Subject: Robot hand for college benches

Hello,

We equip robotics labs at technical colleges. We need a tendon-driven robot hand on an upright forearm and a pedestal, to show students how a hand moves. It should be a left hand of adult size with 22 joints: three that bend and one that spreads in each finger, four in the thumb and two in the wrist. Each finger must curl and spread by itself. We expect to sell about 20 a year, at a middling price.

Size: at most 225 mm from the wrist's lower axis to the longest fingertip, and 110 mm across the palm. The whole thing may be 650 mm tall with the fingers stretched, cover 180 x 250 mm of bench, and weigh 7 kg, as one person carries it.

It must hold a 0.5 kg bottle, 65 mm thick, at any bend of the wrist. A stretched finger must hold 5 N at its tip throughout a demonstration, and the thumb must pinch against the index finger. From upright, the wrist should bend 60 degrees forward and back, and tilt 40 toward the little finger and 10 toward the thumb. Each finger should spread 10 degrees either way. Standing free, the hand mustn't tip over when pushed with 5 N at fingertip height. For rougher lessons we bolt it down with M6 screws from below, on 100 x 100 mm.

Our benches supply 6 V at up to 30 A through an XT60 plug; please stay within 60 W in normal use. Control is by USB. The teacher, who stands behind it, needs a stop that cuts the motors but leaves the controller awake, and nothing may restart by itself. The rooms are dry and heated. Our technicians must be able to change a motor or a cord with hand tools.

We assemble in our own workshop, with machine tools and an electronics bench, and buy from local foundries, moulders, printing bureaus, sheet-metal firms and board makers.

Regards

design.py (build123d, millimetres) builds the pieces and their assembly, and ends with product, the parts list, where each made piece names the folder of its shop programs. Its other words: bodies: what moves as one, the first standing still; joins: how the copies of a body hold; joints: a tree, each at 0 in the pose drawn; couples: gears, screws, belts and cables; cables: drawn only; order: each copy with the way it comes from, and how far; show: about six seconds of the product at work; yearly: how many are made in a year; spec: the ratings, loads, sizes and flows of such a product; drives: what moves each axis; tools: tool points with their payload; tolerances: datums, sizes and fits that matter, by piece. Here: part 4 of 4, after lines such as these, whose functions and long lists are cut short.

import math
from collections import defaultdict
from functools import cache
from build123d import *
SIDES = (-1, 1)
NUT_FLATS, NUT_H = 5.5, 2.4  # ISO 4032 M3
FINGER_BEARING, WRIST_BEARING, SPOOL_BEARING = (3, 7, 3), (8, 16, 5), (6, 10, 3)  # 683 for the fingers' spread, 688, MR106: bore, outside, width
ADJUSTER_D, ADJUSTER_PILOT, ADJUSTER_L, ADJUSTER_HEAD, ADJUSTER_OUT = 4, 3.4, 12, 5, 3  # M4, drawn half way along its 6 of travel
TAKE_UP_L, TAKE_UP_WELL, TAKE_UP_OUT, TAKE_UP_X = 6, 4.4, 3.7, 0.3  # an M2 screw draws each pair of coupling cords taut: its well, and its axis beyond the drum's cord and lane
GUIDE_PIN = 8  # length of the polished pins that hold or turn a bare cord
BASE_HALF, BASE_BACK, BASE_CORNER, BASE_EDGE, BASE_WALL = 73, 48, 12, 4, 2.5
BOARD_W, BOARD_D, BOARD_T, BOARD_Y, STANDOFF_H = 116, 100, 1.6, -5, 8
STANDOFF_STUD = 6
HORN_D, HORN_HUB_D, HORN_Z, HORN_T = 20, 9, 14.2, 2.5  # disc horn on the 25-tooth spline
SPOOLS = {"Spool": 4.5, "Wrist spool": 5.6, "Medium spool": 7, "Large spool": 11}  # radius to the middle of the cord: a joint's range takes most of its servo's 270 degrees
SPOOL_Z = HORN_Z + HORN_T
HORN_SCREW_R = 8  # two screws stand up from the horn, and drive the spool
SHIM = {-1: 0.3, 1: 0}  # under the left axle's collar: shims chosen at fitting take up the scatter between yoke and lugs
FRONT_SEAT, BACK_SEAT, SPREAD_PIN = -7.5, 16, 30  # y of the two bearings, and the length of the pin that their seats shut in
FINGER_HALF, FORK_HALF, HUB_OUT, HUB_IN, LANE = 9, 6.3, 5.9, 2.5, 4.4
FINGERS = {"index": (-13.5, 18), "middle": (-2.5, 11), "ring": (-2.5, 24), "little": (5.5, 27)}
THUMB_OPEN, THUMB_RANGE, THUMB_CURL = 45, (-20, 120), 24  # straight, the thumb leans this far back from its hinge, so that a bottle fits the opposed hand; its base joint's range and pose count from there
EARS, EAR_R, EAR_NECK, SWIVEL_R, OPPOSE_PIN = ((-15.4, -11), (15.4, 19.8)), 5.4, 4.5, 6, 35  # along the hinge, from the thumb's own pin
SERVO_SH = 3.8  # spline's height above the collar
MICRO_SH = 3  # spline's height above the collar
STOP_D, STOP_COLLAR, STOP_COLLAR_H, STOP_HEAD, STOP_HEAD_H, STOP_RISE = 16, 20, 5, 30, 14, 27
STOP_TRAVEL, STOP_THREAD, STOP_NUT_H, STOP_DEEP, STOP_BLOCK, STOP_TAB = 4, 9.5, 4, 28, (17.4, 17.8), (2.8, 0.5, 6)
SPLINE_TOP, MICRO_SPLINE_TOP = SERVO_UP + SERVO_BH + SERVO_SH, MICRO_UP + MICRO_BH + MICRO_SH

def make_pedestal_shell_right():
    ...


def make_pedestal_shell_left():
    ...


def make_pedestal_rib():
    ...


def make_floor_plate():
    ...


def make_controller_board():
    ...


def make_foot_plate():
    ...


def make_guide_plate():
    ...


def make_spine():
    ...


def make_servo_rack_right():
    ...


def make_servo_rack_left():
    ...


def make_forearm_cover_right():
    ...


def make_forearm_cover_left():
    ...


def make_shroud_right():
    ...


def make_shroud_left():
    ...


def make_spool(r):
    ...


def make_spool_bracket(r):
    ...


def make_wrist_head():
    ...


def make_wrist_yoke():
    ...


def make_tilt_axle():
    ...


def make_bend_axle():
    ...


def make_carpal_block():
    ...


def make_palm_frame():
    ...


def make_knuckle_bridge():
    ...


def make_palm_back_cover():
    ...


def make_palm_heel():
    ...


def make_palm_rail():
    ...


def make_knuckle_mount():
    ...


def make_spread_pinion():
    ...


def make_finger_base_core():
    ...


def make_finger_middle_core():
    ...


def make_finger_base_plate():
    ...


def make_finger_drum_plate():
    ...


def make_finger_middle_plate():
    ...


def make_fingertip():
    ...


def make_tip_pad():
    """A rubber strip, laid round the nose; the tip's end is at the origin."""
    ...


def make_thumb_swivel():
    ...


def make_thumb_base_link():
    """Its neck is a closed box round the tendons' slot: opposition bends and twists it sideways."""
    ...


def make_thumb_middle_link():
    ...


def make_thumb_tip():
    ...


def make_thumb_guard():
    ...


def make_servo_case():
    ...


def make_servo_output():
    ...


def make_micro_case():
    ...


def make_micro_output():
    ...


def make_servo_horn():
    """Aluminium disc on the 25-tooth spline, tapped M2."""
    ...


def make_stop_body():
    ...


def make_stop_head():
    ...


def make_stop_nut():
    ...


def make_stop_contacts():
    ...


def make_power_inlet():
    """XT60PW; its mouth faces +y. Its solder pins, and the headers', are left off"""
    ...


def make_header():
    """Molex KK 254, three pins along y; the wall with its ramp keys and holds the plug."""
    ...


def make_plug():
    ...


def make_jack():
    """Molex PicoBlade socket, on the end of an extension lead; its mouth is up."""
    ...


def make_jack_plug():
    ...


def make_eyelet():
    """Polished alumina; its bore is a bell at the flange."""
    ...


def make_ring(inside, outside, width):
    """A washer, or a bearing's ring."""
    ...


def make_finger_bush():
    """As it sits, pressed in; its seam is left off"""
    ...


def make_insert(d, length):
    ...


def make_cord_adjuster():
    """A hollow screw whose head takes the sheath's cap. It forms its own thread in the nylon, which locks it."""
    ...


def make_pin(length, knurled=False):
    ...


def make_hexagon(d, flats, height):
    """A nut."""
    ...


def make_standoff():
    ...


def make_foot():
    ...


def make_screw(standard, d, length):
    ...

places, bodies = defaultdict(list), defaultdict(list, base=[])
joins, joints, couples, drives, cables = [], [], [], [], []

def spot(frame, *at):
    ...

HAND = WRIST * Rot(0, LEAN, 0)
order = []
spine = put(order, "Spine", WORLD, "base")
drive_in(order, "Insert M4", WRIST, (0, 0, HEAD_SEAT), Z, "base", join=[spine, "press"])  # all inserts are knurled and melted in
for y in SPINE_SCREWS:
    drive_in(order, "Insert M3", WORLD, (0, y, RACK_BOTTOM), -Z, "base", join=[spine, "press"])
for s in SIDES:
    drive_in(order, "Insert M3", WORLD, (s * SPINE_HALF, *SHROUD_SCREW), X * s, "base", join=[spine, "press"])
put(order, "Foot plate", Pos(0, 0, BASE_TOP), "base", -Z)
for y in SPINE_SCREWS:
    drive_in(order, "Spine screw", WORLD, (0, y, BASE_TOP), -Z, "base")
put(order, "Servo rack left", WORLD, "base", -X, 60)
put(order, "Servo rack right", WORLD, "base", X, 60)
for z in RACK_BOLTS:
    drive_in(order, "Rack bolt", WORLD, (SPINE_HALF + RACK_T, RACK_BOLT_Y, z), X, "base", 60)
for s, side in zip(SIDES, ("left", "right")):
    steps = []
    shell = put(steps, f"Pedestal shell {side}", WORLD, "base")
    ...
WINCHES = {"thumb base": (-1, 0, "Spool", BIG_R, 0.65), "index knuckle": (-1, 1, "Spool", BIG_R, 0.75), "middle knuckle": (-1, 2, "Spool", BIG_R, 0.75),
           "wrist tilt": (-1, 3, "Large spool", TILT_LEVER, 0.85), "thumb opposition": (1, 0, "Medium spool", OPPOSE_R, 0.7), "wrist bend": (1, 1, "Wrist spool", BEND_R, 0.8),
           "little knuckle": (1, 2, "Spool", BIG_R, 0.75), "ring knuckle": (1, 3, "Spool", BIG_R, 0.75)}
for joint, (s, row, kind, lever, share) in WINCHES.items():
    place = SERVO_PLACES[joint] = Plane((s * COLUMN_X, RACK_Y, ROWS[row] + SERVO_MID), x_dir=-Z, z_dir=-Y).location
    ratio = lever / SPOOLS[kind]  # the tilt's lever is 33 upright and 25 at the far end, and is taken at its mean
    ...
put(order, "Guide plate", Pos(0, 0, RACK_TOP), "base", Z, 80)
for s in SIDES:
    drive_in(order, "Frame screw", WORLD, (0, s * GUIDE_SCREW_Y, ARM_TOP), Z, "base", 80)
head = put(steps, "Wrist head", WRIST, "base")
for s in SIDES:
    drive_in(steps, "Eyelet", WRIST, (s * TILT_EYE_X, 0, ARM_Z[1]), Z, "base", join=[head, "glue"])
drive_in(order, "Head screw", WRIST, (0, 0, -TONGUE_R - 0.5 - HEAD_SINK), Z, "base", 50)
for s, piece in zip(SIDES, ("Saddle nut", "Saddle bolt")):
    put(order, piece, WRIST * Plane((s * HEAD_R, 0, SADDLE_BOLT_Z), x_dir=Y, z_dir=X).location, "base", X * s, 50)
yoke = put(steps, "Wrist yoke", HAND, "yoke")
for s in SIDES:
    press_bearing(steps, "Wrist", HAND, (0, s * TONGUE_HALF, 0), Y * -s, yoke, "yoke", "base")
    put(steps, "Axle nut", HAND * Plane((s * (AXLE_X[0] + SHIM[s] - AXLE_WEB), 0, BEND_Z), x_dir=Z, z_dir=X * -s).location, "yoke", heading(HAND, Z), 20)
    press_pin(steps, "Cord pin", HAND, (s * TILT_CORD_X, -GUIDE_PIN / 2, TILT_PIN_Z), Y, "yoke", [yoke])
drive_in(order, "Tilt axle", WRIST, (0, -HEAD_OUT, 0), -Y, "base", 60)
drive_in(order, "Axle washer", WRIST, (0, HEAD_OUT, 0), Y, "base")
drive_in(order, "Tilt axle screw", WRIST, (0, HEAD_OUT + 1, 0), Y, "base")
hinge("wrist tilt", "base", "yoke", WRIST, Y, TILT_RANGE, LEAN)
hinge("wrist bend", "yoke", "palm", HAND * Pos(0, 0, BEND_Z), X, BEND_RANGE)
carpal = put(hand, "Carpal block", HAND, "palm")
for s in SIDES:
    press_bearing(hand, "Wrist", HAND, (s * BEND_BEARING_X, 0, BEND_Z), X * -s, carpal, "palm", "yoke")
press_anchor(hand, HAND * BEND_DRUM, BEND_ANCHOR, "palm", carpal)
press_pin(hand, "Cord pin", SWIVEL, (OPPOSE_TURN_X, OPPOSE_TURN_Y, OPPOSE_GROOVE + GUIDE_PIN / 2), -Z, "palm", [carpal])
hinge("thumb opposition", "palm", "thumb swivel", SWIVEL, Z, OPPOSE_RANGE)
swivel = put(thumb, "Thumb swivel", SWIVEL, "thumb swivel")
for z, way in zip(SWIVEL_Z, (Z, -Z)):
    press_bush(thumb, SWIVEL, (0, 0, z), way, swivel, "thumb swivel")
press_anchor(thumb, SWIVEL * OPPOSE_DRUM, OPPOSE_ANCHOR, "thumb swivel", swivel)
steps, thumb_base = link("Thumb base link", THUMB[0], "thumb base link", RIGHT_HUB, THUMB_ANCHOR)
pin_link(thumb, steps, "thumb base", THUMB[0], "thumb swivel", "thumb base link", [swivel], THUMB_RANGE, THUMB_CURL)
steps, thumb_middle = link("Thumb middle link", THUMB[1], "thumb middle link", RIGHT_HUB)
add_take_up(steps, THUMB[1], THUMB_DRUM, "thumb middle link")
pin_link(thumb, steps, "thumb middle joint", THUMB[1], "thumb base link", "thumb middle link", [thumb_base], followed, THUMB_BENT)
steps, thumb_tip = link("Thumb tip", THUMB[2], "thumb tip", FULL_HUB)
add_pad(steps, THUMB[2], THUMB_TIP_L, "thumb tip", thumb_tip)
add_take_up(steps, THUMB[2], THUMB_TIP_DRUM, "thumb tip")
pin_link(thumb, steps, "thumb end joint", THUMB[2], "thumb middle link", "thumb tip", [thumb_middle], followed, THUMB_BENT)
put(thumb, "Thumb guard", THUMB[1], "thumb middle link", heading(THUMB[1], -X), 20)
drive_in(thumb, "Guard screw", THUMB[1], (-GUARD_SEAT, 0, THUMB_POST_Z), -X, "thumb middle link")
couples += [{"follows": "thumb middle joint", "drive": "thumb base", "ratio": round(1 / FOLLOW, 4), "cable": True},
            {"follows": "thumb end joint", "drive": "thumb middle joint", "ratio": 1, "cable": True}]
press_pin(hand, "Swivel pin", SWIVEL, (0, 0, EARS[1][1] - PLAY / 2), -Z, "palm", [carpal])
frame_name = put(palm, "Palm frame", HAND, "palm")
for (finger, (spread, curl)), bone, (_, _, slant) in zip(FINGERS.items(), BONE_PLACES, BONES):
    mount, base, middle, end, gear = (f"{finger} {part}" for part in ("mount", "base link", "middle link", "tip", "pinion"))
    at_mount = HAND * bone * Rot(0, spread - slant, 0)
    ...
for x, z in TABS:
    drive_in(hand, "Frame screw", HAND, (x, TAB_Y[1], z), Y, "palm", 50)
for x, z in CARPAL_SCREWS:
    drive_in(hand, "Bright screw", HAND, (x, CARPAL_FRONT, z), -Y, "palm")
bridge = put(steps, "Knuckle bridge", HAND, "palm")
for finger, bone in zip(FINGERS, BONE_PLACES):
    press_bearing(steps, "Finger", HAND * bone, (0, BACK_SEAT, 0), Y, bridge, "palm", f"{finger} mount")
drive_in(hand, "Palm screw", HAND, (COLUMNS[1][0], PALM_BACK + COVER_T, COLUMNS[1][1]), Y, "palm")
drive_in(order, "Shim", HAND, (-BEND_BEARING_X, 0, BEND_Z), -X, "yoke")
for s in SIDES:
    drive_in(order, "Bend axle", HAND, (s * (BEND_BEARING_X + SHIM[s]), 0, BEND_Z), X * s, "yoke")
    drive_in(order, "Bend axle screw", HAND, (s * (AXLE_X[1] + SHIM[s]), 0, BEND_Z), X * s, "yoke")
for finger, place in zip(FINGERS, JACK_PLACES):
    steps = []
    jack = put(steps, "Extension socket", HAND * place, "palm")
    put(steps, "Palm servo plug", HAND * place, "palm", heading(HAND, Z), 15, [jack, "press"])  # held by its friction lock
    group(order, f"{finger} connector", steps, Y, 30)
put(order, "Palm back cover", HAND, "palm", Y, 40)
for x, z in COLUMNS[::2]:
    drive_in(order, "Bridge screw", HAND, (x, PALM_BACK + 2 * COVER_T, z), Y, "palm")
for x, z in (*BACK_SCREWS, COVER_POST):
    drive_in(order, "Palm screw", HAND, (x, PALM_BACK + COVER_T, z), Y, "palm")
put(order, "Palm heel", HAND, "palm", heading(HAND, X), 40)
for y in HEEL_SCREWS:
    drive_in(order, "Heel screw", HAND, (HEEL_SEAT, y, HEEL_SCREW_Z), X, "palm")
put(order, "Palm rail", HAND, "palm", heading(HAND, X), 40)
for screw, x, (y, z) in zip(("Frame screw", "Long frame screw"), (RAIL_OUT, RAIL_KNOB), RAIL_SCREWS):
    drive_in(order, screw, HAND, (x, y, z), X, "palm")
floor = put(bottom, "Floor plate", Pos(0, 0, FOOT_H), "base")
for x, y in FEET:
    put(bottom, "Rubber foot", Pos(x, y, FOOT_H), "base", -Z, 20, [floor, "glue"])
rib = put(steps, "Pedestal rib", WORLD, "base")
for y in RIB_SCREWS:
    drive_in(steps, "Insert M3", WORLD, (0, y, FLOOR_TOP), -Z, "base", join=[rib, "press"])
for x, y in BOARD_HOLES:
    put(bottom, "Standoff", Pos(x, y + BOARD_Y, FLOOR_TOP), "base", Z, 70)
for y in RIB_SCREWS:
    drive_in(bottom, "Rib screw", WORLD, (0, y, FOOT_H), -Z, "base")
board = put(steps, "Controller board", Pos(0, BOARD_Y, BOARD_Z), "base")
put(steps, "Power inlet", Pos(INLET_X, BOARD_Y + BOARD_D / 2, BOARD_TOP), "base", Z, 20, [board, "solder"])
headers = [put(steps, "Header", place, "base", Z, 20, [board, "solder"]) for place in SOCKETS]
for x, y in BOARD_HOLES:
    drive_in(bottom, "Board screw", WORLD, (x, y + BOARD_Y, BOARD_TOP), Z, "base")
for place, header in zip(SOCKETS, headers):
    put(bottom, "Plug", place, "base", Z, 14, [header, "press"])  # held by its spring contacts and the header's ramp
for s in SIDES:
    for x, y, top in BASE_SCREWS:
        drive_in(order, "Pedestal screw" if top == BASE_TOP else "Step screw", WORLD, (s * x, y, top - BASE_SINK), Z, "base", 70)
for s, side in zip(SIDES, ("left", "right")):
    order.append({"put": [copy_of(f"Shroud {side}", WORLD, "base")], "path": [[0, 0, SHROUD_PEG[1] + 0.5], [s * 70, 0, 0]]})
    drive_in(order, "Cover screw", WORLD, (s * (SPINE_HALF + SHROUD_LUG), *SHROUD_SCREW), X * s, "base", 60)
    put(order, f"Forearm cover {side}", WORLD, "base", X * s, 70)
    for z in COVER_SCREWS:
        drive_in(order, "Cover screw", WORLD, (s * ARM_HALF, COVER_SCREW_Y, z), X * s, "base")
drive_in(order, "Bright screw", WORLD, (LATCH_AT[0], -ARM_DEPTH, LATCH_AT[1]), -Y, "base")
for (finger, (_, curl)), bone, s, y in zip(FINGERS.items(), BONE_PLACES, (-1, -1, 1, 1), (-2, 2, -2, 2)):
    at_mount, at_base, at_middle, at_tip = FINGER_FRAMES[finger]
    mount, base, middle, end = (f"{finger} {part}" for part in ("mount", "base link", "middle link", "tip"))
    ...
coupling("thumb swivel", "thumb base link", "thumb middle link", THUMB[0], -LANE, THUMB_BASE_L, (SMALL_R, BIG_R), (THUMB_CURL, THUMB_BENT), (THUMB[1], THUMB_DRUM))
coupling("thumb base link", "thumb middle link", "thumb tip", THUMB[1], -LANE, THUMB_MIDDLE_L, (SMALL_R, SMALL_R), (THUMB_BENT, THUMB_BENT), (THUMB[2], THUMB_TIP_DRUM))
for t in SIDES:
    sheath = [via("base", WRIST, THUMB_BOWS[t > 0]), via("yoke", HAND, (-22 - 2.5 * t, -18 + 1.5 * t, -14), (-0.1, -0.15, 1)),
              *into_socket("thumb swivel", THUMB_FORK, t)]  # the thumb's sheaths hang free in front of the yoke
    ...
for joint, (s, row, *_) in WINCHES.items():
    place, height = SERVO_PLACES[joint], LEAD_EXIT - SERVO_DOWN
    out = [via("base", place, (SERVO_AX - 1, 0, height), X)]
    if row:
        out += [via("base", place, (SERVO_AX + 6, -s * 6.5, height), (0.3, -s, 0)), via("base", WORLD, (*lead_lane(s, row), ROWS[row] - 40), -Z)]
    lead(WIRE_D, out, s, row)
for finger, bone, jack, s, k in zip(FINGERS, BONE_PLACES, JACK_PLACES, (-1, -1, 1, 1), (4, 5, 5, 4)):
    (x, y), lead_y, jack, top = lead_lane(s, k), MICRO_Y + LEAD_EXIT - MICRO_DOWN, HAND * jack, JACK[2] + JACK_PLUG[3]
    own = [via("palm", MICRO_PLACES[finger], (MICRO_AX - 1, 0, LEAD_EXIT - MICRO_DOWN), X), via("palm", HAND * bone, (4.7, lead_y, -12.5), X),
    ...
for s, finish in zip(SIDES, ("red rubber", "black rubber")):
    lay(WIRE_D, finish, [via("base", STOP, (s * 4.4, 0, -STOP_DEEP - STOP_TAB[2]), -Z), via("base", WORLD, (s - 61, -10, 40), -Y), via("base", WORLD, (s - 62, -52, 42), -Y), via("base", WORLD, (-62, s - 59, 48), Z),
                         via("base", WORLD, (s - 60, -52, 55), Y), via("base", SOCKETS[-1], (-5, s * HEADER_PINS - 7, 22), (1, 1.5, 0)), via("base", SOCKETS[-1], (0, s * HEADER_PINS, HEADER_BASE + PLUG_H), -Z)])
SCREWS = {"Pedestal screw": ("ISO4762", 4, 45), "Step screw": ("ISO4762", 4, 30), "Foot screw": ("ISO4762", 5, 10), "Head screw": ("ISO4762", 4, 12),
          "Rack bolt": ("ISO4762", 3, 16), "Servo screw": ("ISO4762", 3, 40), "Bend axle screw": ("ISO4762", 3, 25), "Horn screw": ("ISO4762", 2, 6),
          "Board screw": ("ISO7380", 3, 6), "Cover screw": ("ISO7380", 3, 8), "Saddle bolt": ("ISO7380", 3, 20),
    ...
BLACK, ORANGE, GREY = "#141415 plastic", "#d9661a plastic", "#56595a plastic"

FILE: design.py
PRINTED = {"Pedestal shell left": GREY, "Pedestal shell right": GREY, "Pedestal rib": ORANGE, "Spine": ORANGE, "Forearm cover left": BLACK, "Forearm cover right": BLACK,
           "Shroud left": BLACK, "Shroud right": BLACK, **{kind: "white plastic" for kind in SPOOLS}, **{f"{kind} bracket": ORANGE for kind in SPOOLS}, "Wrist head": "#3a3c40 plastic", "Wrist yoke": ORANGE,
           "Carpal block": BLACK, "Palm frame": ORANGE, "Knuckle bridge": ORANGE, "Palm back cover": ORANGE, "Palm heel": ORANGE, "Palm rail": BLACK, "Knuckle mount": ORANGE,
           "Finger base core": ORANGE, "Finger middle core": ORANGE, "Finger base plate": BLACK, "Finger drum plate": BLACK,
           "Finger middle plate": BLACK, "Fingertip": BLACK, "Thumb swivel": BLACK, "Thumb base link": BLACK, "Thumb middle link": BLACK, "Thumb tip": BLACK, "Thumb guard": ORANGE}
MADE = {**{name: ("PA12", finish) for name, finish in PRINTED.items()},
        "Floor plate": ("mild steel S235", "zinc steel"), "Foot plate": ("aluminium 5052-H32", "aluminium"), "Guide plate": ("acetal (POM)", BLACK),
        "Servo rack left": ("aluminium 5052-H32", "aluminium"), "Servo rack right": ("aluminium 5052-H32", "aluminium"),
        "Tilt axle": ("aluminium 7075-T6", "aluminium"), "Bend axle": ("aluminium 7075-T6", "aluminium"),
        "Spread pinion": ("acetal (POM)", "white plastic"), "Tip pad": ("rubber NR", "dark grey rubber"), "Controller board": ("FR4", "green plastic")}
SERVO = "hobby servo standard 60 g, digital, 270 deg, 2 N m"
MICRO = "hobby servo micro 13 g, metal gears, 0.18 N m"
STOP_NAME = "latching emergency stop, 16 mm bush, mushroom 30, 1 NC, 5 A"


def thread(male, d, pitch, start, end):
    return {"male": male, "d": d, "pitch": pitch, "from": list(start), "to": list(end)}


def unit(name, material, finish, grams, *threads):
    return {"bought": name, "material": material, "finish": finish, "grams": grams, **({"threads": list(threads)} if threads else {})}


def curled(degrees):
    return {f"{finger} knuckle": degrees - curl for finger, (_, curl) in FINGERS.items()}


def copies(piece, shape=None):
    shape = shape or make_screw(*SCREWS[piece])
    return [place * shape for place in places[piece]]


if __name__ == "__main__":
    assembly = Compound(children=[
        *copies("Spine", make_spine()),  # Spine
        *copies("Insert M4", make_insert(4, 8)),  # Insert M4
        *copies("Insert M3", make_insert(3, 5)),  # Insert M3
        *copies("Foot plate", make_foot_plate()),  # Foot plate
        *copies("Spine screw"),  # Spine screw
        *copies("Servo rack left", make_servo_rack_left()),  # Servo rack left
        *copies("Servo rack right", make_servo_rack_right()),  # Servo rack right
        *copies("Rack bolt"),  # Rack bolt
        *copies("Pedestal shell left", make_pedestal_shell_left()),  # Pedestal shell left
        *copies("Insert M5", make_insert(5, 8)),  # Insert M5
        *copies("Foot screw"),  # Foot screw
        *copies("Pedestal shell right", make_pedestal_shell_right()),  # Pedestal shell right
        *copies("Stop button body", make_stop_body()),  # Stop button body
        *copies("Stop button head", make_stop_head()),  # Stop button head
        *copies("Stop button nut", make_stop_nut()),  # Stop button nut
        *copies("Stop button contacts", make_stop_contacts()),  # Stop button contacts
        *copies("Servo case", make_servo_case()),  # Servo case
        *copies("Servo output", make_servo_output()),  # Servo output
        *copies("Servo horn", make_servo_horn()),  # Servo horn
        *copies("Wrist spool", make_spool(SPOOLS["Wrist spool"])),  # Wrist spool
        *copies("Spool", make_spool(SPOOLS["Spool"])),  # Spool
        *copies("Medium spool", make_spool(SPOOLS["Medium spool"])),  # Medium spool
        *copies("Large spool", make_spool(SPOOLS["Large spool"])),  # Large spool
        *copies("Spool screw"),  # Spool screw
        *copies("Horn screw"),  # Horn screw
        *copies("Spool bracket", make_spool_bracket(SPOOLS["Spool"])),  # Spool bracket
        *copies("Wrist spool bracket", make_spool_bracket(SPOOLS["Wrist spool"])),  # Wrist spool bracket
        *copies("Medium spool bracket", make_spool_bracket(SPOOLS["Medium spool"])),  # Medium spool bracket
        *copies("Large spool bracket", make_spool_bracket(SPOOLS["Large spool"])),  # Large spool bracket
        *copies("Spool bearing outer ring", make_ring(7.6, *SPOOL_BEARING[1:])),  # Spool bearing outer ring
        *copies("Spool bearing inner ring", make_ring(SPOOL_BEARING[0], 7.3, SPOOL_BEARING[2])),  # Spool bearing inner ring
        *copies("Cord adjuster", make_cord_adjuster()),  # Cord adjuster
        *copies("Servo screw"),  # Servo screw
        *copies("Guide plate", make_guide_plate()),  # Guide plate
        *copies("Shroud left", make_shroud_left()),  # Shroud left
        *copies("Frame screw"),  # Frame screw
        *copies("Shroud right", make_shroud_right()),  # Shroud right
        *copies("Wrist head", make_wrist_head()),  # Wrist head
        *copies("Eyelet", make_eyelet()),  # Eyelet
        *copies("Head screw"),  # Head screw
        *copies("Saddle nut", make_hexagon(3, NUT_FLATS, NUT_H)),  # Saddle nut
        *copies("Saddle bolt"),  # Saddle bolt
        *copies("Wrist yoke", make_wrist_yoke()),  # Wrist yoke
        *copies("Axle nut", make_hexagon(3, NUT_FLATS, NUT_H)),  # Axle nut
        *copies("Cord pin", make_pin(GUIDE_PIN)),  # Cord pin
        *copies("Wrist bearing outer ring", make_ring(11, *WRIST_BEARING[1:])),  # Wrist bearing outer ring
        *copies("Wrist bearing inner ring", make_ring(WRIST_BEARING[0], 10.6, WRIST_BEARING[2])),  # Wrist bearing inner ring
        *copies("Tilt axle", make_tilt_axle()),  # Tilt axle
        *copies("Axle washer", make_ring(5.3, 10, 1)),  # Axle washer
        *copies("Tilt axle screw"),  # Tilt axle screw
        *copies("Carpal block", make_carpal_block()),  # Carpal block
        *copies("Thumb swivel", make_thumb_swivel()),  # Thumb swivel
        *copies("Finger bearing outer ring", make_ring(4.6, *FINGER_BEARING[1:])),  # Finger bearing outer ring
        *copies("Finger bearing inner ring", make_ring(FINGER_BEARING[0], 4.3, FINGER_BEARING[2])),  # Finger bearing inner ring
        *copies("Finger bush", make_finger_bush()),  # Finger bush
        *copies("Thumb base link", make_thumb_base_link()),  # Thumb base link
        *copies("Joint pin", make_pin(2 * FINGER_HALF, knurled=True)),  # Joint pin
        *copies("Thumb middle link", make_thumb_middle_link()),  # Thumb middle link
        *copies("Thumb tip", make_thumb_tip()),  # Thumb tip
        *copies("Tip pad", make_tip_pad()),  # Tip pad
        *copies("Take-up screw", make_screw("ISO4762", 2, TAKE_UP_L)),  # Take-up screw
        *copies("Thumb guard", make_thumb_guard()),  # Thumb guard
        *copies("Guard screw"),  # Guard screw
        *copies("Swivel pin", make_pin(OPPOSE_PIN, knurled=True)),  # Swivel pin
        *copies("Palm frame", make_palm_frame()),  # Palm frame
        *copies("Micro servo case", make_micro_case()),  # Micro servo case
        *copies("Micro servo output", make_micro_output()),  # Micro servo output
        *copies("Palm screw"),  # Palm screw
        *copies("Knuckle mount", make_knuckle_mount()),  # Knuckle mount
        *copies("Spread pin", make_pin(SPREAD_PIN)),  # Spread pin
        *copies("Finger base core", make_finger_base_core()),  # Finger base core
        *copies("Finger base plate", make_finger_base_plate()),  # Finger base plate
        *copies("Plate screw"),  # Plate screw
        *copies("Finger drum plate", make_finger_drum_plate()),  # Finger drum plate
        *copies("Finger middle core", make_finger_middle_core()),  # Finger middle core
        *copies("Finger middle plate", make_finger_middle_plate()),  # Finger middle plate
        *copies("Fingertip", make_fingertip()),  # Fingertip
        *copies("Spread pinion", make_spread_pinion()),  # Spread pinion
        *copies("Pinion screw"),  # Pinion screw
        *copies("Knuckle bridge", make_knuckle_bridge()),  # Knuckle bridge
        *copies("Extension socket", make_jack()),  # Extension socket
        *copies("Palm servo plug", make_jack_plug()),  # Palm servo plug
        *copies("Palm back cover", make_palm_back_cover()),  # Palm back cover
        *copies("Bridge screw"),  # Bridge screw
        *copies("Palm heel", make_palm_heel()),  # Palm heel
        *copies("Heel screw"),  # Heel screw
        *copies("Palm rail", make_palm_rail()),  # Palm rail
        *copies("Long frame screw"),  # Long frame screw
        *copies("Shim", make_ring(WRIST_BEARING[0] + 0.05, 10, SHIM[-1])),  # Shim
        *copies("Bend axle", make_bend_axle()),  # Bend axle
        *copies("Bend axle screw"),  # Bend axle screw
        *copies("Floor plate", make_floor_plate()),  # Floor plate
        *copies("Rubber foot", make_foot()),  # Rubber foot
        *copies("Pedestal rib", make_pedestal_rib()),  # Pedestal rib
        *copies("Standoff", make_standoff()),  # Standoff
        *copies("Rib screw"),  # Rib screw
        *copies("Controller board", make_controller_board()),  # Controller board
        *copies("Power inlet", make_power_inlet()),  # Power inlet
        *copies("Header", make_header()),  # Header
        *copies("Board screw"),  # Board screw
        *copies("Plug", make_plug()),  # Plug
        *copies("Step screw"),  # Step screw
        *copies("Pedestal screw"),  # Pedestal screw
        *copies("Forearm cover left", make_forearm_cover_left()),  # Forearm cover left
        *copies("Cover screw"),  # Cover screw
        *copies("Forearm cover right", make_forearm_cover_right()),  # Forearm cover right
        *copies("Bright screw"),  # Bright screw
    ])

product = {
    "name": "Tendon-driven robot hand on a pedestal",
    "yearly": 20,
    "pieces": {
        **{name: {"folder": name.lower().replace(" ", "_"), "material": material, "finish": finish} for name, (material, finish) in MADE.items()},
        **{name: {"bought": f"{kind} {'' if kind == 'TAPPING' else 'M'}{d}x{length}", "finish": "steel" if name == "Bright screw" else "blackened steel"}
           for name, (kind, d, length) in SCREWS.items()},
        **{f"{kind} bearing {ring} ring": {"bought": name} for kind, name in (("Finger", "BEARING 683"), ("Wrist", "BEARING 688")) for ring in ("inner", "outer")},
        **{f"Spool bearing {ring} ring": unit("ball bearing MR106ZZ 6 x 10 x 3", "bearing steel 100Cr6", "steel", 0.4) for ring in ("inner", "outer")},
        "Finger bush": unit("wrapped composite bush 3 x 4.5 x 3", "mild steel strip with sintered bronze and PTFE lining", "tin-plated steel", 0.2),
        "Joint pin": unit("hardened and ground pin 3 h8 x 18, knurled at one end", "steel", "steel", 1),
        "Swivel pin": unit("hardened and ground pin 3 h8 x 35, knurled at one end", "steel", "steel", 1.9),
        "Spread pin": {"bought": "ISO2338 3x30"},  # h8, so that the bridge slides off
        "Cord pin": {"bought": "ISO2338 3x8"}, "Eyelet": unit("ceramic eyelet 1.5 x 4 x 4, flange 6", "alumina", "white ceramic", 0.2),
        "Take-up screw": unit("thread-forming screw DIN 7500 M2 x 6, socket head", "steel", "blackened steel", 0.3, thread(True, 2, -0.4, (0, 0, 0), (0, 0, -TAKE_UP_L))),
        "Cord adjuster": unit("cable adjuster M4 x 12, hexagon head 5", "brass", "nickel", 1.7, thread(True, ADJUSTER_D, -0.7, (0, 0, 0), (0, 0, -ADJUSTER_L))),
        "Insert M3": {"bought": "INSERT M3x5"}, "Insert M4": {"bought": "INSERT M4x8"}, "Insert M5": {"bought": "INSERT M5x8"},
        "Shim": unit("shim ring 8 x 10 x 0.3", "steel", "steel", 0.07), "Saddle nut": {"bought": "ISO4032 M3"}, "Axle nut": {"bought": "ISO4032 M3"}, "Axle washer": {"bought": "ISO7089 M5"}, "Rubber foot": {"bought": "FOOT 16x3"},
        "Standoff": unit("male-female hexagon standoff M3 x 8 + 6, 5.5 across flats", "brass", "brass", 1.8,
                         thread(True, 3, 0.5, (0, 0, 0), (0, 0, -STANDOFF_STUD)), thread(False, 3, 0.5, (0, 0, STANDOFF_H), (0, 0, STANDOFF_H - STANDOFF_STUD))),
        "Servo case": unit(SERVO, "pa6, glass-filled", "black plastic", 58.8),
        "Servo output": unit(SERVO, "brass", "brass", 1.2, thread(False, 3, 0.5, (0, 0, SPLINE_TOP), (0, 0, SPLINE_TOP - SERVO_SH - 1))),
        "Servo horn": unit("disc horn 25T, 20 mm, M2 on 16", "aluminium", "aluminium", 2.3, *[thread(False, 2, 0.4, (s * HORN_SCREW_R, 0, SPOOL_Z), (s * HORN_SCREW_R, 0, HORN_Z)) for s in SIDES]),
        "Micro servo case": unit(MICRO, "pa6, glass-filled", "black plastic", 12.7),
        "Micro servo output": unit(MICRO, "brass", "brass", 0.69, thread(False, 2, 0.4, (0, 0, MICRO_SPLINE_TOP), (0, 0, MICRO_SPLINE_TOP - MICRO_SH - 1))),
        "Stop button body": unit(STOP_NAME, "pa6", "black plastic", 5, thread(True, STOP_D, 1, (0, 0, -STOP_THREAD), (0, 0, -0.5))),
        "Stop button head": unit(STOP_NAME, "pa6", "red plastic", 6),
        "Stop button nut": unit(STOP_NAME, "pa6", "grey plastic", 1.5, thread(False, STOP_D, 1, (0, 0, -BASE_WALL - STOP_NUT_H), (0, 0, -BASE_WALL))),
        "Stop button contacts": unit(STOP_NAME, "pa6", "grey plastic", 5),
        "Power inlet": unit("XT60PW power socket, 30 A, for a 6 V supply", "pa6 and brass", "yellow plastic", 4),
        "Header": unit("Molex KK 254 header, 3 pins, 4 A", "pa6 and brass", "white plastic", 0.4),
        "Plug": unit("Molex KK 254 crimp plug, 3 ways, 4 A", "pa6 and brass", "white plastic", 0.5),
        "Extension socket": unit("Molex PicoBlade in-line socket, 3 ways, 1 A", "pa6 and brass", "white plastic", 0.2),
        "Palm servo plug": unit("Molex PicoBlade crimp plug, 3 ways, 1 A", "pa6 and brass", "white plastic", 0.1),
    },
    "bodies": dict(bodies),
    "joins": joins,
    "joints": joints,
    "couples": couples,
    "drives": drives,
    "tolerances": {"together": [["Finger base plate", "Finger drum plate"], ["Finger middle plate", "Finger middle plate"]]},  # a link's two eyes are reamed in one pass
    "tools": [{"on": "Palm frame-1", "at": list(spot(HAND, 0, -51, 116)), "payload_kg": 0.5}],  # the middle of a 65 bottle in a wrapped grasp
    # Supply: 6 V, 30 A from outside, through the XT60 inlet J1 and a 20 A fuse. Reversed, it can't close the relay or feed the regulator.
    # Servo rail, 6 V, 20 A if all stall at once: switched by a relay and a MOSFET in series. The stop button's closed contact (header J14) carries
    #   the relay's coil current and the MOSFET's gate current; once open, the relay stays open until the controller is told to start again.
    #   Eight forearm servos, 2.2 A each at stall, on headers J2 to J5 and J10 to J13, each behind a 2.5 A resettable fuse, by its own three-core lead;
    #   four micro servos in the palm, 0.7 A each at stall, on headers J6 to J9, each behind a 0.75 A resettable fuse, by an extension lead through the wrist.
    #   Each servo has its own shunt and monitor: the controller feels which digit has touched, and holds its current at a third of stall.
    # Logic rail, 5 V, 0.1 A: a regulator ahead of the relay, so the controller stays on at a stop; its USB socket is at the back wall.
    # Each servo has its driver and potentiometer inside, and takes its set point as a pulse on the lead's third core. No brakes.
    "cables": cables,
    "order": order,
    "show": [
        {"move": {**curled(0), "index spread": -10, "middle spread": -4, "ring spread": 9, "little spread": 16}, "seconds": 0.8},
        {"move": {**curled(72), **{f"{finger} spread": -spread for finger, (spread, _) in FINGERS.items()}}, "seconds": 1},
        {"move": {"wrist bend": 45}, "seconds": 0.7},
        {"move": {"wrist bend": -35, **curled(10)}, "seconds": 1},
        {"move": {"wrist bend": 0, "wrist tilt": 30, "thumb opposition": 155, "thumb base": 17 - THUMB_CURL, "index spread": 15.5, "middle spread": 8, "ring spread": 9, "little spread": 4}, "seconds": 1},
        {"move": {"index knuckle": 12.8}, "seconds": 0.6},
        {"move": {**curled(0), "wrist tilt": 10, "thumb base": THUMB_RANGE[0] - THUMB_CURL}, "seconds": 0.6},
        {"move": {**curled(33), "thumb base": -8 - THUMB_CURL}, "seconds": 0.6},
        {"move": {**curled(0), "wrist tilt": -8, "thumb opposition": 70, "thumb base": 40}, "seconds": 0.9},
        {"move": {joint: 0 for joint in (*WINCHES, *(f"{finger} spread" for finger in FINGERS))}, "seconds": 0.8},
    ],
    "spec": {"grams": 6000, "volts": 6, "watts": 60, "loads": [{"on": "Fingertip-2", "newtons": 5, "way": [0, 1, 0]}]},
}
